**Background**
A regional education authority equips secondary schools for lessons in programming and control. It needs a small robot car kit, supplied assembled, that follows a dark line on a light floor. Pupils write and tune the control program, add their own sensors and should be able to see the electronics. The authority buys by open tender, and its own technicians do the repairs.

**Goals**
- Follow black tape 19 mm wide on a flat indoor course, in daylight or lamplight, and still see it when it lies 40 mm to either side of the car's centre.
- Run at 0.5 m/s or more until the batteries are nearly empty, and turn on the spot.
- Last a 90-minute lesson on one charge.
- Take programs through the schools' micro-USB leads, and send live sensor readings over Wi-Fi.
- Accept the schools' 2.54 mm jumper leads, and give places to fix pupils' additions.

**Constraints**
- 2,000 a year, at a tender price of no more than 40 US dollars each, batteries included.
- Storage compartment: 180 x 160 x 60 mm.
- Mass: no more than 300 g with batteries.
- Supply: 7.4 V nominal, from the 18650 lithium-ion cells (18.4 x 65 mm) that schools already charge outside their equipment. Reversed cells, a short circuit or a car left switched on must do no harm.
- Handling: 50 N when a cell is pressed in, 20 N on a button, and a 30 N fore-and-aft knock on a wheel.
- Classrooms reach 35 °C and 85 % humidity.
- The controller, the motors' power stage and the tyres must be exchangeable without soldering.

The designer's answer:

**What 300 g and one storage compartment allow**

The two cells take 90 g of the 300 g, so the structure has to be nearly free. My first layout is a 3 mm acrylic plate with a wiring board on top. A plate of 150 x 100 mm weighs 54 g. Even if the wiring board then shrank by a third and saved 14 g, my 270 g estimate would become 310 g. So the circuit board is the chassis: FR4, 150 x 100 x 1.6 mm, with no cover. This also serves the price, because one etched, drilled and routed piece replaces a frame, its spacers and most of the wiring.

Turning on the spot calls for wheels driven in opposite directions. Four driven wheels would add two motors (19 g) and two wheels (30 g) and break the mass limit. I use two wheels at the rear and a ball caster 100.4 mm ahead of the axle. The cells lie between them, and I estimate the centre of mass 45 mm ahead of the axle, well inside the triangle.

The cells lie across the car in a bought holder, 41 mm long in the direction of travel and 77 mm wide. Turned lengthwise between the same neighbours, the holder would add 36 mm to an overall 161 mm, and the compartment is 180 mm.

Pressing a cell in with 50 N bends the board between axle and caster. The rear cell is the worse one, with a moment of 50 x 48.1 x 52.3 / 100.4 = 1,250 N mm. About 82 mm of board is left there between waist and holes, so the stress is 1,250 / (82 x 1.6² / 6) = 36 MPa. Three times that at a hole's edge, 108 MPa, is still low against FR4's bending strength of about 345 MPa.

**Seeing 19 mm tape**

Four sensors 25.4 mm apart would leave gaps of 6.4 mm in which the tape disappears. Eight at 12.7 mm always have at least one over it, and the outermost stand 44.5 mm from the centre.

I use TCRT5000 reflective sensors, which have a daylight filter. They work best a few millimetres from the floor. Soldered straight under the main board, their faces would hang 14.9 - 7 = 7.9 mm up. A separate sensor board, 3 mm below the main one, brings them to 3.3 mm. Two M3 screws, locked to the bar by tapped spacers, act as studs, so the bar goes on from below with two nuts.

Wi-Fi blocks one of the ESP32's two analogue converters. A multiplexer therefore switches all eight channels to a single input on the other. It isn't on the modelled board yet and must be added.

**Speed against turning torque**

The caster carries 2.65 N x 45 / 100.4 = 1.2 N. I assume that its ball slides with a friction of 0.3, a drag of 0.36 N.

- Straight on, each wheel needs 0.36 x 21.5 / 2 = 3.9 mN m.
- On the spot, the drag acts 100.4 mm from the axle against a 126 mm track: 0.36 x 100.4 / 126 x 21.5 = 6.2 mN m a wheel.

An N20 gearmotor with a 29.86:1 gearbox gives 440 rpm and 28 mN m at stall on 6 V, with 7 mN m rated. The L293D driver loses about 2 V. With the cells down to 6.5 V the motor sees 4.5 V, so 330 rpm and 21 mN m. Under the straight-line load it runs at 330 x (1 - 3.9 / 21) = 270 rpm, which is 0.61 m/s on 43 mm tyres. The same motor at 100:1 would reach 0.3 m/s even unloaded on 6 V. At 10:1 it would stall at about 7 mN m on low cells and barely turn the car.

**Keeping a knocked wheel on**

The motor lies flat on the board with its can ending at the board's edge, and its gearbox reaches 5 mm into the wheel. This puts the tyre's middle 13.7 mm outside the bracket's outer rib. The two ribs stand 9.1 mm apart, so a 30 N knock puts 30 x (13.7 + 9.1) / 9.1 = 75 N on the outer one. With the whole wheel outside the gearbox, some 6 mm further out, that becomes 95 N. I estimate that the bracket reaches nylon's lasting strength at a 33 N knock; the longer lever would cut this to about 26 N.

The bracket is a nylon saddle with two M2 screws from below into pressed-in nuts. Its feet stay 0.4 mm clear of the board, so the screws clamp the motor and can be retightened when damp or age changes the nylon. Hooks round the gearbox's back plate hold the motor while a wheel is pressed on or pulled off.

The hub is nylon too, with a slit D-bore that grips the 3 mm shaft. At 4,000 hubs and 4,000 brackets a year, injection moulding pays for its tools. The tyre is natural rubber, compression moulded and stretched over the rim, so it changes by hand. The caster is a stock unit, because the price leaves no room for tools for a cup that sells 2,000 a year.

**Cells in pupils' hands**

A 1.5 A resettable fuse sits in the link between the cells. One MOSFET in the return blocks reversed cells. A second is to open when either cell falls below 3.25 V, so at 6.5 V for an even pair, and to close again when both are above 3.5 V. The model's circuit list so far has this guard watch only the pair, but it must watch each cell because pupils will mix them. If it watched only the pair, an empty cell beside a full one at 4.2 V would sink to 6.5 - 4.2 = 2.3 V before the guard opened, below the usual limit of 2.5 V, and a cell repeatedly drained that far can catch fire on the charger. The guard is to sense the link between the cells through 100 kilohms, so that even 8.4 V the wrong way round drives less than 0.1 mA into it. A mixed pair stops the car early, so the two should still be charged together.

A step-down module makes 5 V for the controller and the driver's logic. The toggle cuts the whole battery rail.

The controller plugs into two socket strips with its USB socket facing the rear, and the driver sits in a DIP socket. Rows of 31 ground pins and 31 pins at 3.3 V, and two rows of 13 signal pins, take the jumper leads. There are 38 spare 3 mm holes for additions, though the sensor plug and its leads cover four of them and the sensor bar leaves only 3 mm under those at the front. The front wings also have screw holes and pads for a second pair of motors, but no holes for the brackets' pegs, which would have to be cut off there.

Ten leads loop over the front edge to the sensor bar, and a blocked way in each socket keys its plug. Each motor has two soldered leads in a slack loop.

**Order of assembly**

1. Solder the main board's parts and the cell holder.
2. Screw on the caster from above.
3. Press the nuts into the brackets, push in the motors, screw both down from below and solder their leads.
4. Stretch the tyres over the hubs and press on the wheels. The hubs are moisture-conditioned first, as dry nylon takes far more force.
5. Hang the sensor bar and plug in its leads.
6. Plug in driver and controller, press on the button caps and insert the cells.

**Check against the brief**

- Compartment: met, 161 x 144 x 46 mm over leads, tyres and toggle, in 180 x 160 x 60.
- Mass: 270 g by estimate; to be weighed.
- Tape 40 mm off centre: met by the layout; reading in strong daylight to be tested.
- Speed: 0.61 m/s on nearly empty cells by estimate; to be tested.
- Turning on the spot: 6.2 mN m of 21 available, but close to the rated 7; to be tested.
- Lesson: met. 1.2 A flows only with both motors stalled; turning on the spot takes about 1.2 - 0.72 x (1 - 6.2 / 28) = 0.64 A, so 90 minutes use 1.0 of 2.2 Ah and end well before the guard opens.
- USB, jumper leads and fixing places: met.
- Wi-Fi: the controller has it, but its antenna ends about 3 mm from a steel cell; range to be tested, and the controller moved back if it falls short.
- Cell faults and a car left switched on: not shown. The fuse and both MOSFETs must be added to the model, with sensing of each cell, and the guard's own drain worked out; then to be tested.
- 50 N on a cell: the board holds, 108 MPa against 345; the holder, caster, gearmotors and their brackets are to be tested.
- 20 N on a button: switch to be tested. The buttons sit 5.6 mm behind the axle, so 112 N mm works against the car's own 119. A hard press off centre lifts the nose; a normal 2.6 N press doesn't. The buttons must therefore move ahead of the axle.
- 30 N on a wheel: a margin of only a tenth by estimate; the bracket's stress must be worked out before release, and the bracket is to be tested.
- Heat and humidity: allowed for in the bracket's gap and the hub's fit; to be tested. Only the bore's grip keeps a wheel on, and at the loose end of the tolerances I estimate 11 N.
- Exchange without soldering: met for controller, driver and tyres. A motor needs a soldering iron.
- Price: not costed, so the 40 dollars aren't shown; parts, tools and labour must be priced before the tender. The board as chassis, the stock caster and the small number of own tools serve it.

One more point is open: the sensor leads are the foremost thing on the car and meet a wall first. A bumper must go in front of them.

design.py (build123d, millimetres) builds the pieces and their assembly, and ends with product, the parts list, where each made piece names the folder of its shop programs. Its other words: bodies: what moves as one, the first standing still; joins: how the copies of a body hold; joints: a tree, each at 0 in the pose drawn; holds_by: the pair that keeps a setting, or hand, or load; flexible: thin and springy; couples: gears, screws, belts and cables; rolls: how it runs on the floor; cables: drawn only; order: each copy with the way it comes from, and how far; show: about six seconds of the product at work; along: threaded on before the wire is fixed; yearly: how many are made in a year; spec: the ratings, loads, sizes and flows of such a product; drives: what moves each axis; unit: two parts of one bought reducer or screw; tolerances: datums, sizes and fits that matter, by piece. Part 1 of 2:

FILE: design.py
"""Two-wheel line follower on a circuit-board chassis. The axle lies on x = 0; the robot drives toward -x, its left side is -y."""

from math import cos, radians, sin, sqrt, tan

from build123d import *


UP = (Align.CENTER, Align.CENTER, Align.MIN)
DOWN = (Align.CENTER, Align.CENTER, Align.MAX)
SIDES = (-1, 1)  # left, right
DRAFT = 1
RIB_DRAFT = 0.6
ROOT_R = 0.4  # inside corners of mouldings
GRIP = 0.1  # the slit hub's bore is this much smaller than the shaft
HUB_BORE_BAND = (-0.05, 0.02)  # it grips the N20's shaft, 3 +0/-0.05, also when the nylon has swollen

# Headers and sockets: 2.54 mm pitch, 0.64 mm square pins
PITCH = 2.54
PIN = 0.64
PIN_HOLE = 1.0
PIN_OUT = 6
PIN_TAIL = 3
PIN_SEAT = 0.6  # the contact or moulding that grips a pin
LEAD_HOLE = 0.8
SOCKET_H = 8.5

# Tyre
TYRE_D = 43
TYRE_W = 18
TYRE_SHOULDER = 3.8
TYRE_LIP = 1.2  # flare of the bore
TYRE_CROWN = 1.6  # under the grooves
TYRE_WALL = 2.4
TYRE_BEAD = 2.2
TYRE_STRETCH = 1  # its bores are this much under the hub
TYRE_RIDGE_W = 2.4  # the inner ridge that lies on the rim
TREAD_DEPTH = 1.2
TREAD_GROOVES = 20
GROOVE_W = 2
GROOVE_SWING = 1.3
TREAD_RIB_W = 0.8
TREAD_RIB_H = 0.8
TRACK = 126

# Wheel hub
RIM_D = 35
RIM_W = 8.2
RIM_FLANGE = 1.2
DRUM_D = 26.2
DRUM_BORE = 21.6
HUB_WEB = 2
HUB_TEETH = 12
TOOTH_H = 3.2
LUG_W = 3
LUG_BEVEL = 1.8
HUB_BOSS_D = 7.4
HUB_BOSS_IN = 2.2  # from the middle plane toward the motor
HUB_SLIT_W = 1
HUB_SLIT_L = 7.3
LEAD_IN = 0.4

# N20 gearmotor
MOTOR_W = 12
MOTOR_H = 10
GEARBOX_L = 9
CAN_L = 15
CAN_WALL = 0.5
CAP_T = 1.2
CAP_BOSS_D = 5
TERMINALS_APART = 7
TERMINAL_L = 1.6
TERMINAL_EYE = 0.8
CAP_KEY = (1.5, 1.6)  # width and length of the cap's key in the can's flat
CRIMP_W = 2  # of the can's two tabs on the cap
SHAFT_D = 3
SHAFT_FLAT = 2.5
SHAFT_L = 9.3
SHAFT_BOSS_D = 3.9
SHAFT_BOSS_H = 0.6
FACE_HOLE_D = 1.6
FACE_HOLES_APART = 9
PLATE_T = 0.8
MID_PLATE = 5.2  # behind the front face
POST_D = 2.4
POST_AT = (3.7, -3.1)
POST_SCREW_D = 2.4  # sunk heads in the front face
RUN = 0.04  # play of the gearmotor's journals
MODULE = 0.14
STAGES = [(16, 31), (14, 33), (13, 35), (14, 34)]  # teeth of pinion and wheel, from the rotor on
GEAR_PIN_D = 0.8
GEAR_PIN_ANGLES = (210, 30)
ROTOR_SHAFT_D = 1
ROTOR_D = 7.9
ROTOR_SPAN = (-18, -11.5)
COMMUTATOR_D = 2.2
COMMUTATOR_SPAN = (-22.2, -19.2)
MOTOR_RPM = 440
STALL_NM = 0.028

# Main board
BOARD_T = 1.6
BOARD_FRONT = -134
BOARD_REAR = 16
BOARD_W = 100
BOARD_CORNER = 3
WAIST_L = 40
WAIST_DEPTH = 11
AXLE_Z = TYRE_D / 2
DECK = AXLE_Z - MOTOR_H / 2  # the board's top
UNDER = DECK - BOARD_T
GEARBOX_Y = BOARD_W / 2 + GEARBOX_L
GRID = 2 * PITCH
GRID_X = -129.4
WING_Y = 9 * GRID
SPARE_D = 3
M2_HOLE = 2.2
M3_HOLE = 3.2
WING_MOTOR_X = -109  # the empty places for a front pair of motors
MOTOR_PADS_APART = 10
MOTOR_PAD_Y = 32
MOTOR_LEAD_D = 0.8  # AWG 30, stranded, in silicone
MOTOR_LOOP_R = 2.6

# Motor bracket
BRACKET_W = 15.2
BRACKET_L = 11.5
BRACKET_H = 11.8
BRACKET_EDGE = 1.2
BRACKET_END_EDGE = 0.5
BRACKET_RIB = 1.2
BRACKET_RIB_IN = 1.2  # from the inboard end to the first saddle rib
BRACKET_RELIEF = 0.15  # between roof and can
BRACKET_HAUNCH = 1.5  # inside corner of roof and legs
BRACKET_BITE = 0.08  # of the ribs on the can's diameter, so that the motor stays in the bracket while both are fitted
BRACKET_GAP = 0.4  # the feet stay clear of the board, so that the screws' whole pull, 45 N each with the spring washers just flat, clamps the can
BRACKET_PEG_D = 1.4
BRACKET_PEG_HOLE = 1.6
BRACKET_PEG_AT = (6.85, 5)
HOOK_H = 8  # each leg ends in a hook round the gearbox's back plate
HOOK_T = 1.4
HOOK_REACH = 0.6  # over the plate's edge
HOOK_PLAY = 0.1  # on each side of the plate
EARS_APART = 18.4
EAR_Y = 42.5
PLATE_SLOT = PLATE_T + 2 * HOOK_PLAY
BRACKET_END = GEARBOX_Y - GEARBOX_L - HOOK_PLAY - EAR_Y  # from the screws to the roof's outboard end
EAR_BACK = BRACKET_L - BRACKET_END  # and to its inboard end
EAR_D = 7.8
EAR_H = 4.5
EAR_EDGE = 0.7
EAR_BLEND = 1.8  # into the legs, toward the wheel
NUT_SEAT = 2.6
NUT_GRIP = 0.08  # the nuts are pressed into their pockets

# Cells, holder and contacts
CELL_D = 18.4
CELL_L = 65
CELL_PITCH = 19.8
BAY_D = 18.8  # IEC cells are up to 18.6 across
CELL_Z = 11
HOLDER_X = -58
HOLDER_L = 76.6
HOLDER_W = 41
HOLDER_H = 21
HOLDER_WALL = 1.4
HOLDER_PAD = (7.6, 0.6)  # width and height of the pads on the end walls, behind the contacts
HOLDER_BEAD = (1.2, 0.4)  # of the bead between them
CLIP_H = 16.6
HOLDER_SIDE = [(10, CLIP_H), (11.5, 7.5), (21.5, 7.5), (23, 14), (29, 14), (36, HOLDER_H)]  # the side wall's top, from the middle to an end
DIVIDER_T = 1.2
DIVIDER_H = 14  # a cell must pass between its top and a barb
RIB_T = 1
BARB = 1.1  # over the cell's widest line
BARB_L = 10
BARB_Z = (12.8, 15.5)  # root and tip
BARB_X = (HOLDER_W / 2 - HOLDER_WALL + 0.25, (CELL_PITCH + CELL_D) / 2 - BARB)
SADDLES_Y = (-26, 26)
SADDLE_H = 5
CELL_CAP = (8, 0.4)  # diameter and height of the plus cap
STOP_PLAY = 0.5  # from the can's ends to the stops that save the contacts in a knock
STOPS_Y = (CELL_CAP[1] - CELL_L / 2 - STOP_PLAY, CELL_L / 2 + STOP_PLAY)  # plus end, minus end
STOP_H = 14
STOP_LEAD_IN = (1.2, 2.4)
MARK = (5, 1, 0.2)  # length, width and height of the polarity marks' strokes
MARK_Y = 20
PEG_D = 2.8
PEG_H = 1.5
PEG_HOLE = 3
CONTACT_T = 0.3
CONTACT_W = 7.5
CONTACT_R = 1.2
CONTACT_H = 17.5
CONTACT_BENDS = (90, 72, 40)
CONTACT_PRESS = 0.5  # the leg is drawn free, so far into the cell's end
CONTACT_CROWN = 0.4  # the flat between the two top bends
CONTACT_TOE = 2.5
CONTACT_TAIL_W = 1.5
CONTACT_TAIL_L = 3.2
CONTACT_HOLE = 1.8
CONTACT_Y = HOLDER_L / 2 - HOLDER_WALL
CONTACT_REACH = CONTACT_Y - CELL_L / 2 + CONTACT_PRESS
CONTACT_LEG = (CONTACT_REACH - 2 * (CONTACT_R + CONTACT_T) - CONTACT_CROWN) / cos(radians(CONTACT_BENDS[1]))
CONTACT_BACK = CONTACT_TAIL_L + CONTACT_H - CONTACT_R - CONTACT_T
TAIL_WINDOW = (CONTACT_TAIL_W + 0.5, 1.2)

# Ball caster
CASTER_X = -100.4
CASTER_SCREWS_APART = 16
CASTER_HOLE = 2.4
BALL_D = 10
BALL_PLAY = 0.2
CUP_WALL = 1.4
CUP_LIP = 2.8  # below the ball's centre
CUP_BOSS_D = 4.8
CUP_BOSS_H = 7.2
CUP_PILOT = 1.75
SEAT_T = 1.5
SEAT_RING = (3.4, 6)
SEAT_SPIGOT = (8, 1.5)  # bore and depth
CUP_TOP = UNDER - SEAT_T - BALL_D / 2

# Sensor bar
BAR_FRONT = -136.7
BAR_REAR = -109.7
BAR_W = 101  # leaves a rim beside the outermost sensor's peg
BAR_CORNER = 2
SPACER_L = 3
BAR_UNDER = UNDER - SPACER_L - BOARD_T
CHANNELS = 8
CHANNEL_PITCH = 5 * PITCH
EMITTER_RESISTOR_X = -135
RESISTOR_SPAN = 3 * PITCH
SENSOR_WAYS = 11
SENSOR_KEY = 3  # the blank way, counted from the left
SENSOR_SOCKET_X = -109.7
BAR_SOCKET_X = -118.4
SOCKET_BACK = 1.6  # from the pin row to the housing
PLUG_L = 5.2
LEAD_D = 1.3
LOOP_X = -139
LOOP_R = 4.1
LOOP_Z = DECK + 2.2

# TCRT5000 reflective sensors; their faces stand 3.3 over the floor
EYE_X = -114.2
EYE = (5.8, 10.2, 7)
EYE_BODY_H = 4.8
EYE_CORNER = 1.6  # marks the emitter's end
EYE_WALL = 0.6  # between the lenses
EYE_LENS_D = 2.9
EYE_LENSES_APART = 3.6
EYE_PINS = (PITCH, 5.5)
EYE_CLIP = (0.9, 1.6)
EYE_CLIPS_APART = 3.8
EYE_CLIP_HOLE = 2.5
EYE_PEG = (0.8, 1)  # diameter and length
EYE_PEG_AT = (2.45, 4.65)  # at the detector's end, as in the TCRT5000's land pattern
EYE_PEG_HOLE = 1

# Expansion headers
HEADER_X = -87.6
RAIL_PINS = 31
SIGNAL_PINS = 13
SIGNAL_Y = (RAIL_PINS - SIGNAL_PINS) / 2 * PITCH

# ESP32 DevKit V1, 30 pins
ESP_X = -12.5  # the middle of its pin rows
ESP_PINS = 15
ESP_ROWS_APART = 10 * PITCH
ESP_L = 51
ESP_W = 28
ESP_SHIFT = 1.4  # the middle of its board, behind that of the pins
ESP_HOLES = (46.2, 23.2)
ESP_Z = DECK + SOCKET_H + PITCH
RADIO = (25.5, 18, 0.8)
RADIO_X = -10.8
SHIELD = (17.6, 15.8, 2.3)
SHIELD_X = -7.7
SHIELD_VENT_AT = (-1.3, -5.9)
SHIELD_VENT_D = 0.8
USB = (5.8, 7.5, 2.6)  # micro-B socket
USB_X = 24.3
KEY_AT = (24.3, 7.7)
BRIDGE_AT = (15.1, 6)
REGULATOR_AT = (14.9, -4.4)

# L293D in a DIP-16 socket
DRIVER_AT = (-22.5, 31.2)
DRIVER_PINS = 8  # in a row
DRIVER_ROWS_APART = 3 * PITCH
DIP_SOCKET = (10, 20.3, 4)
DIP_BODY = (6.4, 19.2, 3.3)
DIP_LIFT = 0.6

# Mini-360 step-down module
BUCK_AT = (-23.5, -29)
BUCK = (11, 17, 1)
BUCK_PINS = (8.4, 14.4)
COIL = (5.6, 7, 3.5)
COIL_AT = (2.3, 3.2)
BUCK_CHIP_AT = (1.6, -3.3)
TRIMMER_AT = (-2.9, 2.6)

# Leaded parts
WIRE_D = 0.55
WIRE_TAIL = 1.3  # under the board, as clipped
RESISTOR_D = 2.4
RESISTOR_L = 6.2
RESISTOR_CAP = 1.7
ELCO_D = 5
ELCO_H = 11
ELCO_SLEEVE = 0.15
ELCO_TOP_D = 4  # left bare by the sleeve
ELCO_SCORE = (3.4, 0.3, 0.15)  # the vent's cross
ELCOS_AT = [(-34.3, 27), (-33.4, -27.4), (-12, -27.4)]
ELCO_SPAN = 2
DISC_AT = (-23.5, -17.3)
DISC_SPAN = 5
DIODE_AT = (-10.5, -17.3)
DIODE_SPAN = 4 * PITCH
DIODE_HOLE = 1.1

# Toggle switch
TOGGLE_AT = (-23.5, -45.3)
TOGGLE_CASE = (12.6, 7.4, 10)
TOGGLE_COVER = 0.5
TOGGLE_BUSH_D = 6
TOGGLE_BUSH_H = 9
TOGGLE_BALL_D = 4.2
TOGGLE_LEVER = 11
TOGGLE_TIP_D = 2.8
TOGGLE_TILT = 12.5
TOGGLE_PITCH = 4.7
TOGGLE_LUG = (0.8, 2, 4)
TOGGLE_HOLE = 2.3
TOGGLE_PIVOT = TOGGLE_CASE[2] + TOGGLE_COVER + TOGGLE_BUSH_H - TOGGLE_BALL_D / 2

# Tactile switches 12 x 12 x 7.3 and their caps
BUTTON_X = 5.6
BUTTON_Y = 22
TACT_W = 12
TACT_BODY_H = 3.5
TACT_H = 7.3
TACT_PLUNGER_D = 6.8
TACT_PLUNGER_H = 4.3
TACT_STEM = 3.8
TACT_PINS = (12.5, 5)
TACT_HOLE = 1.3
TACT_TRAVEL = 0.3
BUTTON_D = 11.5
BUTTON_H = 7
BUTTON_WALL = 1.2
BUTTON_EDGE = 0.7
BUTTON_FLANGE_D = 13
BUTTON_FLANGE_T = 1.2
BUTTON_SOCKET = 2.3  # depth
BUTTON_GRIP = 0.04  # on the stem


def row(count, pitch=PITCH):
    return [(k - (count - 1) / 2) * pitch for k in range(count)]


def corners(at, apart):
    return [(at[0] + i * apart[0] / 2, at[1] + k * apart[1] / 2) for i in SIDES for k in SIDES]


def pair(at, span):
    return [(at[0] + side * span / 2, at[1]) for side in SIDES]


def both_sides(points):
    return [(x, side * y) for side in SIDES for x, y in points]


# Where the boards are drilled
SPARE_HOLES = both_sides([
    *[(GRID_X + column * GRID, line * GRID) for column in (0, 1) for line in (1, 3, 5, 7)],
    *[(GRID_X + 2 * GRID, line * GRID) for line in (4, 6)],
    *[(GRID_X + column * GRID, WING_Y) for column in (1, 3, 5, 7.5, 9.5)],
    (-36.5, WING_Y), (-34.3, 7 * GRID), *pair((0, 7 * GRID), 22)])
BAR_SCREWS = both_sides([(GRID_X, WING_Y)])
BRACKET_SCREWS = both_sides(pair((0, EAR_Y), EARS_APART))
BRACKET_PEGS = both_sides(pair((0, EAR_Y + BRACKET_PEG_AT[1]), 2 * BRACKET_PEG_AT[0]))
WING_SCREWS = both_sides(pair((WING_MOTOR_X, EAR_Y), EARS_APART))
CASTER_SCREWS = both_sides([(CASTER_X, CASTER_SCREWS_APART / 2)])
PEGS = pair((0, 0), CELL_PITCH)
CONTACT_PADS = corners((HOLDER_X, 0), (CELL_PITCH, 2 * CONTACT_Y - CONTACT_T))
MOTOR_PADS = {(x, side): pair((x, side * MOTOR_PAD_Y), MOTOR_PADS_APART) for x in (0, WING_MOTOR_X) for side in SIDES}
ESP_PADS = {side: [(ESP_X + x, side * ESP_ROWS_APART / 2) for x in row(ESP_PINS)] for side in SIDES}
GROUND_PADS = [(HEADER_X - PITCH, y) for y in row(RAIL_PINS)]
SUPPLY_PADS = [(HEADER_X, y) for y in row(RAIL_PINS)]
SIGNAL_PADS = {side: [(HEADER_X + PITCH, side * (SIGNAL_Y - y)) for y in row(SIGNAL_PINS)] for side in SIDES}
SENSOR_PADS = [(SENSOR_SOCKET_X, y) for y in row(SENSOR_WAYS)]
DRIVER_PADS = [(DRIVER_AT[0] + side * DRIVER_ROWS_APART / 2, DRIVER_AT[1] + side * y) for side in SIDES for y in row(DRIVER_PINS)]
BUCK_PADS = corners(BUCK_AT, BUCK_PINS)
TOGGLE_PADS = [(TOGGLE_AT[0] + x, TOGGLE_AT[1]) for x in row(3, TOGGLE_PITCH)]
BUTTON_PADS = {side: corners((BUTTON_X, side * BUTTON_Y), TACT_PINS) for side in SIDES}
MAIN_DRILLS = [
    (SPARE_D, SPARE_HOLES), (M3_HOLE, BAR_SCREWS), (M2_HOLE, BRACKET_SCREWS + WING_SCREWS), (BRACKET_PEG_HOLE, BRACKET_PEGS), (CASTER_HOLE, CASTER_SCREWS),
    (PEG_HOLE, [(HOLDER_X + x, y) for x, y in PEGS]), (CONTACT_HOLE, CONTACT_PADS), (TOGGLE_HOLE, TOGGLE_PADS),
    (TACT_HOLE, sum(BUTTON_PADS.values(), [])), (DIODE_HOLE, pair(DIODE_AT, DIODE_SPAN)),
    (PIN_HOLE, sum([*MOTOR_PADS.values(), *ESP_PADS.values(), *SIGNAL_PADS.values()], GROUND_PADS + SUPPLY_PADS + SENSOR_PADS + BUCK_PADS)),
    (LEAD_HOLE, sum([pair(at, ELCO_SPAN) for at in ELCOS_AT], DRIVER_PADS + pair(DISC_AT, DISC_SPAN)))]
CHANNELS_Y = row(CHANNELS, CHANNEL_PITCH)
LEADED_Y = [y for y in CHANNELS_Y if abs(y) > CHANNEL_PITCH]  # the middle pair of resistors has no leads, which would bar the plug
BAR_PADS = [(BAR_SOCKET_X, y) for y in row(SENSOR_WAYS)]
LEADS_Y = [y for k, y in enumerate(row(SENSOR_WAYS)) if k != SENSOR_KEY]
EYE_PADS = [corners((EYE_X, y), EYE_PINS) for y in CHANNELS_Y]
EYE_CLIPS = [spot for y in CHANNELS_Y for spot in pair((EYE_X, y), EYE_CLIPS_APART)]
EYE_PEGS = [(EYE_X + EYE_PEG_AT[0], y + EYE_PEG_AT[1]) for y in CHANNELS_Y]
BAR_DRILLS = [
    (M3_HOLE, BAR_SCREWS), (PIN_HOLE, sum(EYE_PADS, BAR_PADS)), (EYE_CLIP_HOLE, EYE_CLIPS), (EYE_PEG_HOLE, EYE_PEGS),
    (LEAD_HOLE, [(EMITTER_RESISTOR_X, y + end * RESISTOR_SPAN / 2) for y in LEADED_Y for end in SIDES])]


# ---------------------------------------------------------------- boards

def main_outline():
    half = [(BOARD_FRONT, BOARD_W / 2), (HOLDER_X - WAIST_L / 2, BOARD_W / 2), (HOLDER_X, BOARD_W / 2 - WAIST_DEPTH), (HOLDER_X + WAIST_L / 2, BOARD_W / 2), (BOARD_REAR, BOARD_W / 2)]
    with BuildSketch() as outline:
        Polygon(*[(x, -y) for x, y in half], *half[::-1], align=None)
        fillet(outline.vertices(), BOARD_CORNER)
    return outline.sketch


def bar_outline():
    with BuildSketch() as outline:
        with Locations(((BAR_FRONT + BAR_REAR) / 2, 0)):
            RectangleRounded(BAR_REAR - BAR_FRONT, BAR_W, BAR_CORNER)
    return outline.sketch


def drilled_board(outline, drills):
    with BuildPart() as board:
        extrude(outline, amount=BOARD_T, dir=(0, 0, 1))
        for d, spots in drills:
            with Locations(*spots):
                Cylinder(d / 2, BOARD_T, align=UP, mode=Mode.SUBTRACT)
    return board.part


def make_main_board():
    return drilled_board(main_outline(), MAIN_DRILLS)


def make_sensor_board():
    return drilled_board(bar_outline(), BAR_DRILLS)


# ---------------------------------------------------------------- wheel

def shaft_section(under=0.0):
    """The N20's 3 mm D-shaft, flat toward -y."""
    with BuildSketch() as section:
        Circle((SHAFT_D - under) / 2)
        with Locations((0, SHAFT_D / 2 - SHAFT_FLAT + under / 2)):
            Rectangle(SHAFT_D, SHAFT_D, align=(Align.CENTER, Align.MAX), mode=Mode.SUBTRACT)
    return section.sketch


def rim_lug(way):
    """One of the lugs that hold the tyre's beads apart, on the outer (1) or inner (-1) side of the flange."""
    root, lean = DRUM_D / 2 - 1, tan(radians(2 * DRAFT))
    levels = [(RIM_FLANGE / 4, RIM_D / 2 - 0.15), (RIM_W / 2 - LUG_BEVEL, RIM_D / 2 - 0.25), (RIM_W / 2, RIM_D / 2 - LUG_BEVEL)]
    with BuildPart() as lug:
        for z, tip in levels:
            with BuildSketch(Plane.XY.offset(way * z)):
                with Locations(((root + tip) / 2, 0)):
                    Rectangle(tip - root, LUG_W - 2 * z * lean)
        loft(ruled=True)
    return lug.part


def make_hub():
    """Axis z, the rim's middle on z = 0, the teeth toward the motor at -z."""
    lean, half, face = tan(radians(DRAFT)), RIM_W / 2, RIM_W / 2 + HUB_WEB
    drum, bore, boss, flange = DRUM_D / 2, DRUM_BORE / 2, HUB_BOSS_D / 2, RIM_FLANGE / 2
    with BuildPart() as hub:
        with BuildSketch(Plane.XZ) as section:
            Polygon((0, -HUB_BOSS_IN), (boss, -HUB_BOSS_IN), (boss + (half + HUB_BOSS_IN) * lean, half), (bore - RIM_W * lean, half), (bore, -half),
                    (drum - half * lean, -half), (drum, -flange), (RIM_D / 2, -flange), (RIM_D / 2, flange), (drum, flange), (drum - face * lean, face), (0, face), align=None)
            fillet(section.vertices().group_by(Axis.Y)[-2], ROOT_R)
        revolve(axis=Axis.Z)
        fillet(hub.faces().sort_by(Axis.Z)[-1].edges(), 0.5)
        inner_lug, outer_lug = rim_lug(-1), rim_lug(1)
        with PolarLocations(0, HUB_TEETH):
            add(inner_lug)
        with PolarLocations(0, HUB_TEETH, start_angle=180 / HUB_TEETH):
            add(outer_lug)
        with BuildSketch(Plane.XY.offset(-half)):
            with PolarLocations((drum + bore) / 2 - 0.05, HUB_TEETH):
                Rectangle(drum - bore - 0.3, LUG_W - 0.4)
        extrude(amount=-TOOTH_H, taper=2 * DRAFT)  # encoder teeth
        extrude(shaft_section(GRIP), amount=face, both=True, mode=Mode.SUBTRACT)
        with Locations((0, 0, -HUB_BOSS_IN)):
            Cone(SHAFT_D / 2 + LEAD_IN, SHAFT_D / 2 - 2 * LEAD_IN, 3 * LEAD_IN, align=UP, mode=Mode.SUBTRACT)
        with BuildSketch(Plane.XY.offset(face)):
            with Locations((0, HUB_SLIT_L / 2)):
                SlotOverall(HUB_SLIT_L, HUB_SLIT_W, rotation=90)
        extrude(amount=-face - HUB_BOSS_IN, taper=-RIB_DRAFT, mode=Mode.SUBTRACT)  # the slit lets the boss spring over the shaft
    return hub.part


def tread_groove():
    """One S-shaped groove across the tread at +x."""
    wave = [(0, -TYRE_W / 2 - 1), (GROOVE_SWING, -TYRE_W / 4), (0, 0), (-GROOVE_SWING, TYRE_W / 4), (0, TYRE_W / 2 + 1)]
    front, back = ([(y + side * GROOVE_W / 2, z) for y, z in wave] for side in SIDES)
    with BuildPart() as groove:
        with BuildSketch(Plane.YZ.offset(TYRE_D / 2 + 1)):
            with BuildLine():
                for flank in (front, back):
                    ThreePointArc(*flank[:3])
                    ThreePointArc(*flank[2:])
                Line(front[0], back[0])
                Line(front[-1], back[-1])
            make_face()
        extrude(amount=-TYRE_SHOULDER - 2, mode=Mode.ADD)
    return groove.part


def tyre_room():
    """The hollow under the tread and the gap between the beads, which grip the rim's sides."""
    inner, outer = DRUM_D / 2 + TYRE_BEAD, TYRE_D / 2 - TREAD_DEPTH - TYRE_CROWN
    with BuildPart() as room:
        with BuildSketch(Plane.XZ):
            with Locations(((inner + outer) / 2, 0)):
                RectangleRounded(outer - inner, TYRE_W - 2 * TYRE_WALL, 1.2)
            Rectangle(inner + 1, RIM_W, align=(Align.MIN, Align.CENTER))
            with Locations(((RIM_D - TYRE_STRETCH) / 2, 0)):
                Rectangle(TYRE_WALL, TYRE_RIDGE_W, align=(Align.MIN, Align.CENTER), mode=Mode.SUBTRACT)
        revolve(axis=Axis.Z)
    return room.part


def make_tyre():
    """As moulded, before it is stretched over the hub. Axis z, its middle on z = 0."""
    crown, floor, half = TYRE_D / 2, TYRE_D / 2 - TREAD_DEPTH, TYRE_W / 2
    with BuildPart() as tyre:
        with BuildSketch(Plane.XZ) as tread:
            with Locations((crown, 0)):
                Rectangle(TYRE_SHOULDER + 0.3, TYRE_W, align=(Align.MAX, Align.CENTER))
            fillet(tread.vertices().group_by(Axis.X)[-1], TYRE_SHOULDER)
        revolve(axis=Axis.Z)
        groove = tread_groove()
        with PolarLocations(0, TREAD_GROOVES):
            add(groove, mode=Mode.SUBTRACT)
        with BuildSketch(Plane.XZ) as carcass:
            with Locations((floor, 0)):
                Rectangle(floor - (DRUM_D - TYRE_STRETCH) / 2, TYRE_W, align=(Align.MAX, Align.CENTER))
            fillet(carcass.vertices().group_by(Axis.X)[-1], TYRE_SHOULDER - TREAD_DEPTH + 0.2)
            fillet(carcass.vertices().group_by(Axis.X)[0], TYRE_LIP)
            with Locations((floor, 0)):
                Rectangle(2 * TREAD_RIB_H, TREAD_RIB_W)
        revolve(axis=Axis.Z)
        add(tyre_room(), mode=Mode.SUBTRACT)
    return tyre.part


# ---------------------------------------------------------------- motor bracket

def bracket_saddle():
    """The outside of roof, legs and hooks."""
    length, lean = BRACKET_L + PLATE_SLOT + HOOK_T, (BRACKET_H - HOOK_H) * tan(radians(RIB_DRAFT))
    with BuildPart() as saddle:
        with BuildSketch(Plane.XY.offset(BRACKET_GAP)):
            with Locations((0, length / 2 - EAR_BACK)):
                Rectangle(BRACKET_W, length)
        extrude(amount=BRACKET_H - BRACKET_GAP, taper=RIB_DRAFT)
        with BuildSketch(Plane.YZ):
            Polygon((BRACKET_END, HOOK_H), (length, HOOK_H), (length, BRACKET_H), (BRACKET_END - lean, BRACKET_H), align=None)
        extrude(amount=BRACKET_W, both=True, mode=Mode.SUBTRACT)
        fillet(saddle.faces().sort_by(Axis.Z)[-1].edges().filter_by(Axis.Y), BRACKET_EDGE)
        fillet(saddle.faces().sort_by(Axis.Z)[-1].edges().filter_by(Axis.X), BRACKET_END_EDGE)
    return saddle.part


def bracket_room():
    """The tunnel for the N20's can, 12 round and 10 over the flats. Two ribs bear on the can's round shoulders, close to the legs.
    The gearbox's back plate, 12 x 0.8, lies in a slot between the outboard rib and the hooks, which stop the motor both ways."""
    r, axis, slope, roof = (MOTOR_W - BRACKET_BITE) / 2, MOTOR_H / 2, radians(DRAFT), MOTOR_H + BRACKET_RELIEF
    top, touch = sqrt(r * r - (roof - axis) ** 2), (r * cos(slope), axis + r * sin(slope))
    foot = touch[0] + touch[1] * tan(slope)
    first_rib, last_rib = BRACKET_RIB_IN - EAR_BACK, BRACKET_END - BRACKET_RIB
    with BuildPart() as room:
        with BuildSketch(Plane.XZ.offset(-BRACKET_END)):
            with BuildLine():
                Polyline((0, 0), (foot, 0), touch)
                RadiusArc(touch, (top, roof), -r)
                Line((top, roof), (0, roof))
                mirror(about=Plane.YZ)
            make_face()
        extrude(amount=BRACKET_L + 1)
        for start, end in ((-EAR_BACK - 1, first_rib), (first_rib + BRACKET_RIB, last_rib)):
            with BuildSketch(Plane.XZ.offset(-end)) as section:
                Trapezoid(2 * foot, roof, 90 - DRAFT, align=(Align.CENTER, Align.MIN))
                fillet(section.vertices().group_by(Axis.Y)[-1], BRACKET_HAUNCH)
            extrude(amount=end - start)
        with BuildSketch(Plane.XY.offset(HOOK_H)):
            with Locations((0, BRACKET_END)):
                Rectangle(MOTOR_W + HOOK_PLAY, PLATE_SLOT, align=(Align.CENTER, Align.MIN))
                Rectangle(MOTOR_W - 2 * HOOK_REACH, PLATE_SLOT + HOOK_T + 1, align=(Align.CENTER, Align.MIN))
        extrude(amount=-HOOK_H, taper=-RIB_DRAFT)
        with BuildSketch(Plane.YZ):
            with Locations((BRACKET_END + PLATE_SLOT / 2, BRACKET_GAP)):
                Trapezoid(PLATE_SLOT + 2 * LEAD_IN + 0.2, 2 * LEAD_IN + 0.4, 62, align=(Align.CENTER, Align.MIN))
        extrude(amount=(MOTOR_W + HOOK_PLAY) / 2, both=True)  # leads the plate in
    return room.part


def make_bracket():
    """The board's top is z = 0, the screws lie on the x axis, the wheel is at +y."""
    ears, pocket = pair((0, 0), EARS_APART), (NUTS[2][0] - NUT_GRIP) / 2
    with BuildPart() as bracket:
        with BuildSketch(Plane.XY.offset(BRACKET_GAP)) as foot:
            SlotCenterToCenter(EARS_APART, EAR_D)
            Rectangle(BRACKET_W - 0.6, EAR_D - 1, align=(Align.CENTER, Align.MIN))
            fillet([corner for corner in foot.vertices() if abs(corner.Y - EAR_D / 2) < 0.01 and abs(corner.X) < BRACKET_W / 2], EAR_BLEND)
        extrude(amount=EAR_H - BRACKET_GAP, taper=DRAFT)
        fillet(bracket.faces().sort_by(Axis.Z)[-1].edges(), EAR_EDGE)
        add(bracket_saddle())
        add(bracket_room(), mode=Mode.SUBTRACT)
        with BuildSketch(Plane.XY.offset(NUT_SEAT)):
            with Locations(*ears):
                RegularPolygon(pocket, 6, major_radius=False, rotation=30)
        extrude(amount=BRACKET_H, taper=-RIB_DRAFT, mode=Mode.SUBTRACT)  # pockets for ISO 4032 M2 nuts
        with BuildSketch(Plane.XY.offset(EAR_H - LEAD_IN)):
            with Locations(*ears):
                RegularPolygon(pocket, 6, major_radius=False, rotation=30)
        mouths = extrude(amount=LEAD_IN, taper=-35, mode=Mode.PRIVATE)
        add(mouths - bracket_saddle(), mode=Mode.SUBTRACT)
        with Locations(*ears):
            Cylinder(M2_HOLE / 2, EAR_H, align=UP, mode=Mode.SUBTRACT)
        with BuildSketch(Plane.XY.offset(BRACKET_GAP)):
            with Locations(*pair((0, BRACKET_PEG_AT[1]), 2 * BRACKET_PEG_AT[0])):
                Circle(BRACKET_PEG_D / 2)
        extrude(amount=-BRACKET_GAP - PEG_H, taper=DRAFT)
        chamfer(bracket.edges().group_by(Axis.Z)[0], 0.3)
    return bracket.part


# ---------------------------------------------------------------- battery holder

def holder_room():
    with BuildPart() as room:
        with BuildSketch(Plane.XY.offset(HOLDER_WALL)):
            RectangleRounded(HOLDER_W - 2 * HOLDER_WALL + 0.2, 2 * CONTACT_Y, 0.5)
        extrude(amount=HOLDER_H, taper=-RIB_DRAFT)
    return room.part


def above_holder_rim(reach):
    """All that lies above the walls, as far as reach."""
    half = [*HOLDER_SIDE, (reach, HOLDER_H), (reach, reach)]
    with BuildPart() as above:
        with BuildSketch(Plane.YZ):
            Polygon(*half, *[(-y, z) for y, z in half[::-1]], align=None)
        extrude(amount=reach, both=True)
    return above.part


def barb_windows():
    """The room under the two barbs, open through the floor."""
    wall, tip = BARB_X
    with BuildPart() as windows:
        for z, inner, outer, length in ((0, wall - 3.2, wall + 0.14, BARB_L + 1.4), (BARB_Z[0], wall - 2, wall, BARB_L + 0.4), (BARB_Z[1], wall - 1.8, tip, BARB_L + 0.2)):
            with BuildSketch(Plane.XY.offset(z)):
                with Locations(((inner + outer) / 2, 0)):
                    Rectangle(outer - inner, length)
        loft(ruled=True)
        mirror(about=Plane.YZ)
    return windows.part


def end_stops():
    """A rib at each end of a bay; two of them flank each contact."""
    back, (run, drop) = CONTACT_Y + HOLDER_WALL / 2, STOP_LEAD_IN
    with BuildPart() as stops:
        with BuildSketch(Plane.YZ):
            for side, y in zip(SIDES, STOPS_Y):
                Polygon(*[(y, HOLDER_WALL), (side * back, HOLDER_WALL), (side * back, STOP_H), (y + side * run, STOP_H), (y, STOP_H - drop)][::side], align=None)
        extrude(amount=(RIB_T + 0.2) / 2, both=True)
    return stops.part


def make_holder():
    """For two IEC 18650 cells that lie along y, plus toward -y; its underside is z = 0."""
    bays, (wall, tip) = row(2, CELL_PITCH), BARB_X
    with BuildPart() as holder:
        with BuildSketch():
            RectangleRounded(HOLDER_W, HOLDER_L, 1)
        extrude(amount=HOLDER_H + 1, taper=-RIB_DRAFT)
        add(holder_room(), mode=Mode.SUBTRACT)
        add(above_holder_rim(HOLDER_L), mode=Mode.SUBTRACT)
        with BuildSketch(Plane.XY.offset(HOLDER_WALL)):
            with Locations(*[(0, y) for y in SADDLES_Y]):
                Rectangle(HOLDER_W - HOLDER_WALL, RIB_T)
        extrude(amount=SADDLE_H - HOLDER_WALL, taper=DRAFT)
        with Locations(*[(x, 0, CELL_Z + (BAY_D - CELL_D) / 2) for x in bays]):
            Cylinder(BAY_D / 2, CELL_L, rotation=(90, 0, 0), mode=Mode.SUBTRACT)
        with BuildSketch(Plane.XZ):
            Polygon((wall + 0.4, BARB_Z[0]), (wall + 0.4, CLIP_H), (wall, CLIP_H), (tip, BARB_Z[1] + 0.2), (tip, BARB_Z[1]), (wall, BARB_Z[0]), align=None)
            mirror(about=Plane.YZ)
        extrude(amount=BARB_L / 2, both=True)  # the side clips' barbs
        add(barb_windows(), mode=Mode.SUBTRACT)
        with BuildSketch(Plane.XY.offset(HOLDER_WALL)):
            Rectangle(DIVIDER_T, HOLDER_L - HOLDER_WALL)
        extrude(amount=DIVIDER_H - HOLDER_WALL, taper=RIB_DRAFT)
        stops = end_stops()
        with Locations(*[spot for x in bays for spot in pair((x, 0), CONTACT_W + RIB_T + 0.9)]):
            add(stops)
        with BuildSketch(Plane.XY.offset(HOLDER_WALL)):
            with Locations(*[(x, side * MARK_Y) for x in bays for side in SIDES]):
                Rectangle(*MARK[:2])
            with Locations(*[(x, -MARK_Y) for x in bays]):
                Rectangle(*MARK[:2], rotation=90)
        extrude(amount=MARK[2])  # plus and minus in each bay
        with BuildSketch():
            for xs, (width, height) in ((bays, HOLDER_PAD), ([0], HOLDER_BEAD)):
                with Locations(*both_sides([(x, HOLDER_L / 2) for x in xs])):
                    Rectangle(width, 2 * height)
        extrude(amount=HOLDER_H)
        with Locations(*corners((0, 0), (CELL_PITCH, 2 * CONTACT_Y - TAIL_WINDOW[1]))):
            Box(*TAIL_WINDOW, HOLDER_WALL, align=UP, mode=Mode.SUBTRACT)
        with BuildSketch():
            with Locations(*PEGS):
                Circle(PEG_D / 2)
        extrude(amount=-PEG_H, taper=3 * DRAFT)
        chamfer(holder.edges().group_by(Axis.Z)[0], 0.3)
    return holder.part


def make_contact():
    """A hairpin spring: its back lies on y = 0, the cell is at +y, the board's top is z = 0."""
    mid = CONTACT_R + CONTACT_T / 2
    with BuildPart() as contact:
        with BuildSketch(Plane.YZ):
            with BuildLine():
                run = Line((CONTACT_T / 2, -CONTACT_TAIL_L), (CONTACT_T / 2, CONTACT_BACK - CONTACT_TAIL_L))
                for angle, length in zip(CONTACT_BENDS, (CONTACT_CROWN, CONTACT_LEG, CONTACT_TOE)):
                    bend = JernArc(run @ 1, run % 1, mid, -angle)
                    run = Line(bend @ 1, bend @ 1 + (bend % 1) * length)
            trace(line_width=CONTACT_T)
        extrude(amount=CONTACT_W / 2, both=True)
        with Locations(*[(side * (CONTACT_W + CONTACT_TAIL_W) / 2, 0, HOLDER_WALL) for side in SIDES]):
            Box(CONTACT_W, 1, 2 * CONTACT_TAIL_L, align=DOWN, mode=Mode.SUBTRACT)  # the shoulders hold the holder's floor down
    return contact.part


# ---------------------------------------------------------------- caster

def cup_room():
    r, slope = BALL_D / 2 + BALL_PLAY, radians(DRAFT)
    touch, mouth = (r * cos(slope), -r * sin(slope)), sqrt(r * r - (CUP_LIP - 0.5) ** 2)
    with BuildPart() as room:
        with BuildSketch(Plane.XZ):
            with BuildLine():
                Polyline(touch, (touch[0] + (CUP_TOP - touch[1]) * tan(slope), CUP_TOP), (0, CUP_TOP), (0, -CUP_LIP), (mouth, -CUP_LIP), (mouth, 0.5 - CUP_LIP))
                RadiusArc((mouth, 0.5 - CUP_LIP), touch, -r)
            make_face()
        revolve(axis=Axis.Z)
    return room.part


CUP_D = BALL_D + 2 * (BALL_PLAY + CUP_WALL + 0.15)
CUP_SCREWS = [(0, y) for y in row(2, CASTER_SCREWS_APART)]


def make_caster_cup():
    """The ball's centre is the origin; the ball goes in from above and looks out below."""
    with BuildPart() as cup:
        with BuildSketch(Plane.XY.offset(CUP_TOP)):
            Circle(CUP_D / 2)
        extrude(amount=-CUP_TOP - CUP_LIP, taper=DRAFT)
        chamfer(cup.edges().sort_by(Axis.Z)[0], 0.8)
        with BuildSketch(Plane.XY.offset(CUP_TOP)):
            SlotCenterToCenter(CASTER_SCREWS_APART, CUP_BOSS_D, rotation=90)
        extrude(amount=-CUP_BOSS_H, taper=DRAFT)
        add(cup_room(), mode=Mode.SUBTRACT)
        with Locations(*[(x, y, CUP_TOP) for x, y in CUP_SCREWS]):
            Cylinder(CUP_PILOT / 2, CUP_BOSS_H, align=DOWN, mode=Mode.SUBTRACT)
            Cone(CUP_PILOT / 2, CUP_PILOT / 2 + 0.3, 0.3, align=DOWN, mode=Mode.SUBTRACT)
    return cup.part


def make_caster_seat():
    """The lid of the cup, on whose ring the ball runs. The ball's centre is the origin."""
    with BuildPart() as seat:
        with BuildSketch(Plane.XY.offset(CUP_TOP)):
            Circle(CUP_D / 2)
            SlotCenterToCenter(CASTER_SCREWS_APART, CUP_BOSS_D, rotation=90)
            with Locations(*CUP_SCREWS):
                Circle(CASTER_HOLE / 2, mode=Mode.SUBTRACT)
        extrude(amount=SEAT_T)
        with BuildSketch(Plane.XY.offset(CUP_TOP)):
            Circle(BALL_D / 2 + BALL_PLAY)
            Circle(SEAT_SPIGOT[0] / 2, mode=Mode.SUBTRACT)
        extrude(amount=-SEAT_SPIGOT[1], taper=3 * DRAFT)
        chamfer(seat.faces().sort_by(Axis.Z)[0].outer_wire().edges(), 0.3)
        with BuildSketch(Plane.XY.offset(CUP_TOP)):
            Circle(SEAT_RING[1] / 2)
            Circle(SEAT_RING[0] / 2, mode=Mode.SUBTRACT)
        extrude(amount=SEAT_RING[1] / 2 - CUP_TOP, taper=DRAFT)
        Sphere(BALL_D / 2 + 0.04, mode=Mode.SUBTRACT)
    return seat.part


def make_ball():
    with BuildPart() as ball:
        Sphere(BALL_D / 2)
    return ball.part


# ---------------------------------------------------------------- buttons and toggle

def make_button_cap():
    """Its rim is z = 0; the socket takes the 3.8 mm square stem of a 12 mm tactile switch."""
    roof = BUTTON_H - BUTTON_WALL
    with BuildPart() as cap:
        with BuildSketch():
            Circle(BUTTON_D / 2)
        extrude(amount=BUTTON_H, taper=DRAFT)
        fillet(cap.edges().sort_by(Axis.Z)[-1], BUTTON_EDGE)
        Cylinder(BUTTON_FLANGE_D / 2, BUTTON_FLANGE_T, align=UP)
        with BuildSketch():
            Circle(BUTTON_D / 2 - BUTTON_WALL)
        extrude(amount=roof, taper=DRAFT, mode=Mode.SUBTRACT)
        with BuildSketch():
            RectangleRounded(TACT_STEM + 2.1, TACT_STEM + 2.1, 1)
        extrude(amount=roof, taper=-DRAFT)
        fillet(cap.faces().filter_by(Plane.XY).group_by(Axis.Z)[-2][0].outer_wire().edges(), ROOT_R)
        Box(TACT_STEM - BUTTON_GRIP, TACT_STEM - BUTTON_GRIP, BUTTON_SOCKET, align=UP, mode=Mode.SUBTRACT)
        with BuildSketch():
            Rectangle(TACT_STEM + 0.3, TACT_STEM + 0.3)
        extrude(amount=LEAD_IN, taper=30, mode=Mode.SUBTRACT)
        with BuildSketch(Plane.XY.offset(BUTTON_SOCKET)):
            Circle(TACT_STEM / 2 - 0.2)
        extrude(amount=roof - BUTTON_SOCKET, taper=DRAFT, mode=Mode.SUBTRACT)
    return cap.part


def make_tact_body():
    with BuildPart() as body:
        Box(TACT_W, TACT_W, TACT_BODY_H - 0.4, align=UP)
        Box(TACT_W - 0.3, TACT_W - 0.3, TACT_BODY_H, align=UP)
        with Locations(*[(x, y, TACT_BODY_H) for x, y in corners((0, 0), (9.2, 9.2))]):
            Cylinder(0.8, 0.4)  # the pegs that rivet its cover
        with Locations((0, 0, TACT_BODY_H)):
            Cylinder(TACT_PLUNGER_D / 2 + 0.1, 2 * (0.8 + TACT_TRAVEL), mode=Mode.SUBTRACT)
    return body.part


def make_tact_legs():
    with BuildPart() as legs:
        with Locations(*[(x, y, 1.3) for x, y in corners((0, 0), TACT_PINS)]):
            Box(0.3, 1, 1.3 + PIN_TAIL, align=DOWN)
            Box(TACT_PINS[0] - TACT_W, 1, 0.3, align=DOWN)
    return legs.part


def make_tact_plunger():
    with BuildPart() as plunger:
        with Locations((0, 0, TACT_PLUNGER_H)):
            Cylinder(TACT_PLUNGER_D / 2, TACT_PLUNGER_H - TACT_BODY_H + 0.8, align=DOWN)
            Box(TACT_STEM, TACT_STEM, TACT_H - TACT_PLUNGER_H, align=UP)
    return plunger.part


def make_toggle_case():
    with BuildPart() as case:
        Box(*TOGGLE_CASE, align=UP)
        chamfer(case.edges().filter_by(Axis.Z), 0.3)
    return case.part


def make_toggle_bush():
    length, width, height = TOGGLE_CASE
    top = height + TOGGLE_COVER
    with BuildPart() as bush:
        with Locations((0, 0, top)):
            Cylinder(TOGGLE_BUSH_D / 2, TOGGLE_BUSH_H, align=UP)
            chamfer(bush.edges().sort_by(Axis.Z)[-1], 0.4)
            Box(length - 0.6, width, TOGGLE_COVER, align=DOWN)
        with Locations(*[(0, side * (width + 0.3) / 2, top) for side in SIDES]):
            Box(length - 4, 0.3, height / 2, align=DOWN)  # the cover's claws
        with Locations((0, 0, TOGGLE_PIVOT)):
            Cylinder(TOGGLE_BALL_D / 2 + 0.05, TOGGLE_BUSH_H, align=UP, mode=Mode.SUBTRACT)
            Sphere(TOGGLE_BALL_D / 2 + 0.05, mode=Mode.SUBTRACT)
    return bush.part


def make_toggle_lever():
    """Upright, its pivot at the origin."""
    with BuildPart() as lever:
        Sphere(TOGGLE_BALL_D / 2)
        Cone(0.9, TOGGLE_TIP_D / 2 - 0.02, TOGGLE_LEVER, align=UP)
        with Locations((0, 0, TOGGLE_LEVER)):
            Sphere(TOGGLE_TIP_D / 2)
    return lever.part


def make_toggle_lugs():
    with BuildPart() as lugs:
        with GridLocations(TOGGLE_PITCH, 0, 3, 1):
            Box(*TOGGLE_LUG, align=DOWN)
    return lugs.part


# ---------------------------------------------------------------- gearmotor: the front face is z = 0, the shaft points to +z

CAN_END = -GEARBOX_L - CAN_L + CAP_T
MOTOR_END = -GEARBOX_L - CAN_L
TERMINAL_EYE_Z = MOTOR_END - TERMINAL_L + TERMINAL_EYE
GEAR_PINS = [Vector(MODULE * sum(stage) / 2, 0).rotate(Axis.Z, angle) for stage, angle in zip(STAGES[::2], GEAR_PIN_ANGLES)]
GEAR_AXES = [GEAR_PINS[0], Vector(), GEAR_PINS[1]]
PINION_SPANS = [(-8.1, -6.9), (-7.2, -4), (-4.1, -2.7), (-2.8, -0.9)]
WHEEL_SPANS = [(-8.1, -7.2), (-5.1, -4.1), (-3.8, -2.8), (-2.5, -0.9)]
MESH_ANGLES = [GEAR_PIN_ANGLES[0], GEAR_PIN_ANGLES[0] + 180, GEAR_PIN_ANGLES[1], GEAR_PIN_ANGLES[1] + 180]  # from each pinion to its wheel


def spur(teeth, span, angle):
    r = MODULE * teeth / 2
    tooth = [Vector(r - 1.25 * MODULE, -0.95 * MODULE), Vector(r + MODULE, -0.3 * MODULE), Vector(r + MODULE, 0.3 * MODULE), Vector(r - 1.25 * MODULE, 0.95 * MODULE)]
    with BuildPart() as gear:
        with BuildSketch(Plane.XY.offset(span[0])):
            Polygon(*[corner.rotate(Axis.Z, angle + k * 360 / teeth) for k in range(teeth) for corner in tooth], align=None)
        extrude(amount=span[1] - span[0])
    return gear.part


def pinion(stage):
    return spur(STAGES[stage][0], PINION_SPANS[stage], MESH_ANGLES[stage])


def gear_wheel(stage):
    return spur(STAGES[stage][1], WHEEL_SPANS[stage], MESH_ANGLES[stage] + 180 + 180 / STAGES[stage][1])


def make_compound_gear(stage):
    with BuildPart() as gear:
        add(gear_wheel(stage))
        add(pinion(stage + 1))
        Cylinder((GEAR_PIN_D + RUN) / 2, GEARBOX_L, align=DOWN, mode=Mode.SUBTRACT)
    return gear.part


def make_output_shaft():
    shoulder = TRACK / 2 - HUB_BOSS_IN - GEARBOX_Y
    with BuildPart() as shaft:
        with Locations((0, 0, SHAFT_L)):
            Cylinder(SHAFT_D / 2, SHAFT_L - WHEEL_SPANS[3][1], align=DOWN)
            chamfer(shaft.edges().sort_by(Axis.Z)[-1], 0.3)
            Cylinder(GEAR_PIN_D / 2, SHAFT_L + MID_PLATE + PLATE_T, align=DOWN)
        with Locations((0, SHAFT_D / 2 - SHAFT_FLAT, shoulder)):
            Box(SHAFT_D, SHAFT_D, SHAFT_L, align=(Align.CENTER, Align.MAX, Align.MIN), mode=Mode.SUBTRACT)
        add(gear_wheel(3))
    return shaft.part


def make_gearbox_frame():
    with BuildPart() as frame:
        for z in (0, -MID_PLATE, PLATE_T - GEARBOX_L):
            with BuildSketch(Plane.XY.offset(z)):
                RectangleRounded(MOTOR_W, MOTOR_H, 0.8)
            extrude(amount=-PLATE_T)
        with Locations(*[(side * POST_AT[0], side * POST_AT[1]) for side in SIDES]):
            Cylinder(POST_D / 2, GEARBOX_L, align=DOWN)
        with BuildSketch():
            with Locations(*[(side * POST_AT[0], side * POST_AT[1]) for side in SIDES]):
                Circle(POST_SCREW_D / 2 + 0.15)
                Circle(POST_SCREW_D / 2, mode=Mode.SUBTRACT)
                Rectangle(0.6 * POST_SCREW_D, 0.35)
                Rectangle(0.35, 0.6 * POST_SCREW_D)
        extrude(amount=-0.3, mode=Mode.SUBTRACT)  # the front plate's two screws
        Cylinder(SHAFT_BOSS_D / 2, SHAFT_BOSS_H, align=UP)
        Cylinder((SHAFT_D + RUN) / 2, 2 * PLATE_T, mode=Mode.SUBTRACT)
        Cylinder((GEAR_PIN_D + RUN) / 2, GEARBOX_L, align=DOWN, mode=Mode.SUBTRACT)
        with Locations((0, 0, -GEARBOX_L)):
            Cylinder(SHAFT_D / 2, PLATE_T, align=UP, mode=Mode.SUBTRACT)
        with Locations(*pair((0, 0), FACE_HOLES_APART)):
            Cylinder(FACE_HOLE_D / 2, PLATE_T, align=DOWN, mode=Mode.SUBTRACT)
        with Locations(GEAR_PINS[0] - (0, 0, MID_PLATE)):
            Cylinder(MODULE * (STAGES[1][0] / 2 + 2), PLATE_T, align=DOWN, mode=Mode.SUBTRACT)  # the second pinion reaches through the middle plate
        with Locations(GEAR_PINS[0]):
            Cylinder(GEAR_PIN_D / 2, GEARBOX_L, align=DOWN)
        with Locations(GEAR_PINS[1]):
            Cylinder(GEAR_PIN_D / 2, MID_PLATE, align=DOWN)
    return frame.part


def can_section(z, inset=0.0):
    with BuildSketch(Plane.XY.offset(z)) as section:
        Circle(MOTOR_W / 2 - inset)
        Rectangle(MOTOR_W, MOTOR_H - 2 * inset, mode=Mode.INTERSECT)
    return section.sketch

def cap_key():
    """The cap's key in the can's upper flat."""
    with BuildPart() as key:
        with Locations((0, -MOTOR_H / 2, CAN_END)):
            Box(CAP_KEY[0], CAN_WALL, CAP_KEY[1], align=(Align.CENTER, Align.MIN, Align.MIN))
    return key.part


def make_motor_can():
    with BuildPart() as can:
        extrude(can_section(CAN_END), amount=CAN_L - CAP_T)
        extrude(can_section(CAN_END, CAN_WALL), amount=CAN_L - CAP_T - CAN_WALL, mode=Mode.SUBTRACT)
        with Locations((0, 0, -GEARBOX_L)):
            Cylinder(SHAFT_D / 2, 2 * PLATE_T)  # front bush
            Cylinder((ROTOR_SHAFT_D + RUN) / 2, 2 * PLATE_T, mode=Mode.SUBTRACT)
        with Locations(*[(x, y, sum(ROTOR_SPAN) / 2) for x, y in corners((0, 0), (4, MOTOR_H))]):
            Box(0.7, 0.4, 4.5, mode=Mode.SUBTRACT)  # lanced stops for the magnets
        add(cap_key(), mode=Mode.SUBTRACT)
    return can.part


def make_motor_magnets():
    with BuildPart() as magnets:
        with BuildSketch(Plane.XY.offset(ROTOR_SPAN[0] - 1)):
            Circle(MOTOR_W / 2 - CAN_WALL)
            Circle(ROTOR_D / 2 + 0.25, mode=Mode.SUBTRACT)
            Rectangle(MOTOR_W, 7, mode=Mode.INTERSECT)
        extrude(amount=ROTOR_SPAN[1] - ROTOR_SPAN[0] + 2)
    return magnets.part


def make_motor_brushes():
    """Two leaves on the commutator, each ending in a terminal behind the cap."""
    low = COMMUTATOR_SPAN[0] + 0.6
    with BuildPart() as brushes:
        with PolarLocations(0, 2):
            with Locations((TERMINALS_APART / 2, 0, low + 1)):
                Box(0.3, 1.5, low + 1 - MOTOR_END + TERMINAL_L, align=DOWN)
            with Locations((TERMINALS_APART / 2, 0, low)):
                Box(0.3, COMMUTATOR_D / 2 + 0.12, 1, align=(Align.CENTER, Align.MIN, Align.MIN))
            with Locations((TERMINALS_APART / 2, COMMUTATOR_D / 2, low)):
                Box(TERMINALS_APART / 2 + 0.8, 0.12, 1, align=(Align.MAX, Align.MIN, Align.MIN))
        with Locations((0, 0, TERMINAL_EYE_Z)):
            Cylinder(TERMINAL_EYE / 2, MOTOR_W, rotation=(0, 90, 0), mode=Mode.SUBTRACT)
    return brushes.part


def make_motor_cap():
    with BuildPart() as cap:
        extrude(can_section(MOTOR_END), amount=CAP_T)
        extrude(can_section(CAN_END, CAN_WALL), amount=0.5)
        add(cap_key())
        with Locations(*[(x, y, MOTOR_END) for x, y in pair((0, 0), MOTOR_W)]):
            Box(4 * CAN_WALL, CRIMP_W, CAP_T - 0.4, align=UP, mode=Mode.SUBTRACT)  # notches for the can's crimp
        with Locations((0, 0, MOTOR_END)):
            Cylinder(CAP_BOSS_D / 2, CAP_T, align=DOWN)  # rear bush
            Cylinder((ROTOR_SHAFT_D + RUN) / 2, CAN_L, mode=Mode.SUBTRACT)
        add(make_motor_brushes(), mode=Mode.SUBTRACT)
    return cap.part


def make_rotor():
    with BuildPart() as rotor:
        with BuildSketch(Plane.XY.offset(ROTOR_SPAN[0])):
            Circle(ROTOR_D / 2)
            Circle(ROTOR_D / 2 - 0.6, mode=Mode.SUBTRACT)
            with PolarLocations(ROTOR_D / 2, 3, start_angle=60):
                Rectangle(2, 1.2, mode=Mode.SUBTRACT)
            with PolarLocations(ROTOR_D / 4 - 0.2, 3):
                Rectangle(ROTOR_D / 2 - 0.4, 1.2)
            Circle(1.1)
        extrude(amount=ROTOR_SPAN[1] - ROTOR_SPAN[0])
        with Locations((0, 0, PINION_SPANS[0][1])):
            Cylinder(ROTOR_SHAFT_D / 2, PINION_SPANS[0][1] - MOTOR_END + 1, align=DOWN)
        add(pinion(0))
    return rotor.part


def make_rotor_winding():
    with BuildPart() as winding:
        with Locations((0, 0, sum(ROTOR_SPAN) / 2)):
            with PolarLocations(2.1, 3):
                Box(1.8, 2.8, ROTOR_SPAN[1] - ROTOR_SPAN[0] + 1.8)
        with Locations((0, 0, COMMUTATOR_SPAN[0])):
            Cylinder(COMMUTATOR_D / 2, COMMUTATOR_SPAN[1] - COMMUTATOR_SPAN[0], align=UP)
        with Locations((0, 0, COMMUTATOR_SPAN[1])):
            Cylinder(2, 0.5, align=UP)  # risers
        add(make_rotor(), mode=Mode.SUBTRACT)
    return winding.part


# ---------------------------------------------------------------- headers, sockets and plugs: the board's top is z = 0

def make_header_pins(count):
    with BuildPart() as pins:
        with Locations(*[(0, y, -PIN_TAIL) for y in row(count)]):
            Box(PIN, PIN, PIN_TAIL + PITCH + PIN_OUT, align=UP)
    return pins.part


def make_header_bar(count):
    with BuildPart() as bar:
        with BuildSketch():
            Rectangle(PITCH - 0.04, count * PITCH)
            with GridLocations(PITCH, PITCH, 2, count + 1):
                Rectangle(PIN, PIN, rotation=45, mode=Mode.SUBTRACT)  # where the strip snaps
            with GridLocations(0, PITCH, 1, count):
                Rectangle(PIN_SEAT, PIN_SEAT, mode=Mode.SUBTRACT)
        extrude(amount=PITCH)
    return bar.part


def make_controller_socket():
    with BuildPart() as strip:
        Box(ESP_PINS * PITCH, PITCH, SOCKET_H, align=UP)
        with Locations(*[(x, 0, SOCKET_H) for x in row(ESP_PINS)]):
            Box(PIN_SEAT, PIN_SEAT, PIN_OUT + 0.5, align=DOWN, mode=Mode.SUBTRACT)
            Cone(PIN_SEAT / 2, PIN_SEAT + 0.2, 0.5, align=DOWN, mode=Mode.SUBTRACT)
        add(make_controller_socket_tails(), mode=Mode.SUBTRACT)
    return strip.part


def make_controller_socket_tails():
    with BuildPart() as tails:
        with Locations(*[(x, 0, -PIN_TAIL) for x in row(ESP_PINS)]):
            Box(PIN, PIN, PIN_TAIL + SOCKET_H - PIN_OUT - 0.5, align=UP)
    return tails.part


def make_sensor_socket():
    """Lies flat, its mouth toward -x."""
    mouth = -SOCKET_BACK - SOCKET_H
    with BuildPart() as socket:
        with Locations((mouth + SOCKET_H / 2, 0)):
            Box(SOCKET_H, SENSOR_WAYS * PITCH, PITCH, align=UP)
        with Locations(*[(mouth + SOCKET_H / 2, y, PITCH) for y in row(SENSOR_WAYS - 1)]):
            Box(SOCKET_H, 0.3, 0.3, rotation=(45, 0, 0), mode=Mode.SUBTRACT)
        with Locations(*[(mouth, y, PITCH / 2) for y in row(SENSOR_WAYS)]):
            Box(2 * PIN_OUT + 1, PIN_SEAT, PIN_SEAT, mode=Mode.SUBTRACT)
    return socket.part


def make_sensor_socket_tails():
    with BuildPart() as tails:
        with Locations(*[(0, y, (PITCH + PIN) / 2) for y in row(SENSOR_WAYS)]):
            Box(PIN, PIN, PIN_TAIL + (PITCH + PIN) / 2, align=DOWN)
            Box(SOCKET_BACK, PIN, PIN, align=(Align.MAX, Align.CENTER, Align.MAX))
    return tails.part


def make_socket_key():
    """Its head is x = 0. It stops the blank way, so that the plug fits one way only"""
    with BuildPart() as key:
        Box(PIN_OUT, PIN, PIN, align=(Align.MIN, Align.CENTER, Align.CENTER))
    return key.part


def make_sensor_plug():
    """A sleeved strip of pins; the face that meets the socket is x = 0, the pins' plane z = 0."""
    with BuildPart() as plug:
        with BuildSketch(Plane.YZ):
            RectangleRounded(SENSOR_WAYS * PITCH, PITCH, 0.9)
        extrude(amount=-PLUG_L)
        with Locations(*[(0, y, 0) for y in LEADS_Y]):
            Box(PIN_OUT, PIN, PIN, align=(Align.MIN, Align.CENTER, Align.CENTER))
    return plug.part


# ---------------------------------------------------------------- controller: its underside is z = 0, the antenna at -x

ESP_PIN_SPOTS = [(x, side * ESP_ROWS_APART / 2) for x in row(ESP_PINS) for side in SIDES]


def make_controller_board():
    with BuildPart() as board:
        with BuildSketch():
            with Locations((ESP_SHIFT, 0)):
                RectangleRounded(ESP_L, ESP_W, 2)
                with GridLocations(*ESP_HOLES, 2, 2):
                    Circle(1.5, mode=Mode.SUBTRACT)
        extrude(amount=BOARD_T)
        with Locations((RADIO_X, 0, BOARD_T)):
            Box(*RADIO, align=UP)  # the radio module's own board, with the antenna
        with GridLocations(0, ESP_ROWS_APART, 1, 2):
            Box(ESP_PINS * PITCH, PITCH, PITCH, align=DOWN)  # header bars
        with Locations(*ESP_PIN_SPOTS):
            Box(PIN, PIN, 2 * PITCH, mode=Mode.SUBTRACT)
    return board.part


def make_controller_pins():
    with BuildPart() as pins:
        with Locations(*[(x, y, BOARD_T) for x, y in ESP_PIN_SPOTS]):
            Box(PIN, PIN, BOARD_T + PITCH + PIN_OUT, align=DOWN)
            Cone(0.85, 0.3, 1.2, align=UP)  # solder
    return pins.part
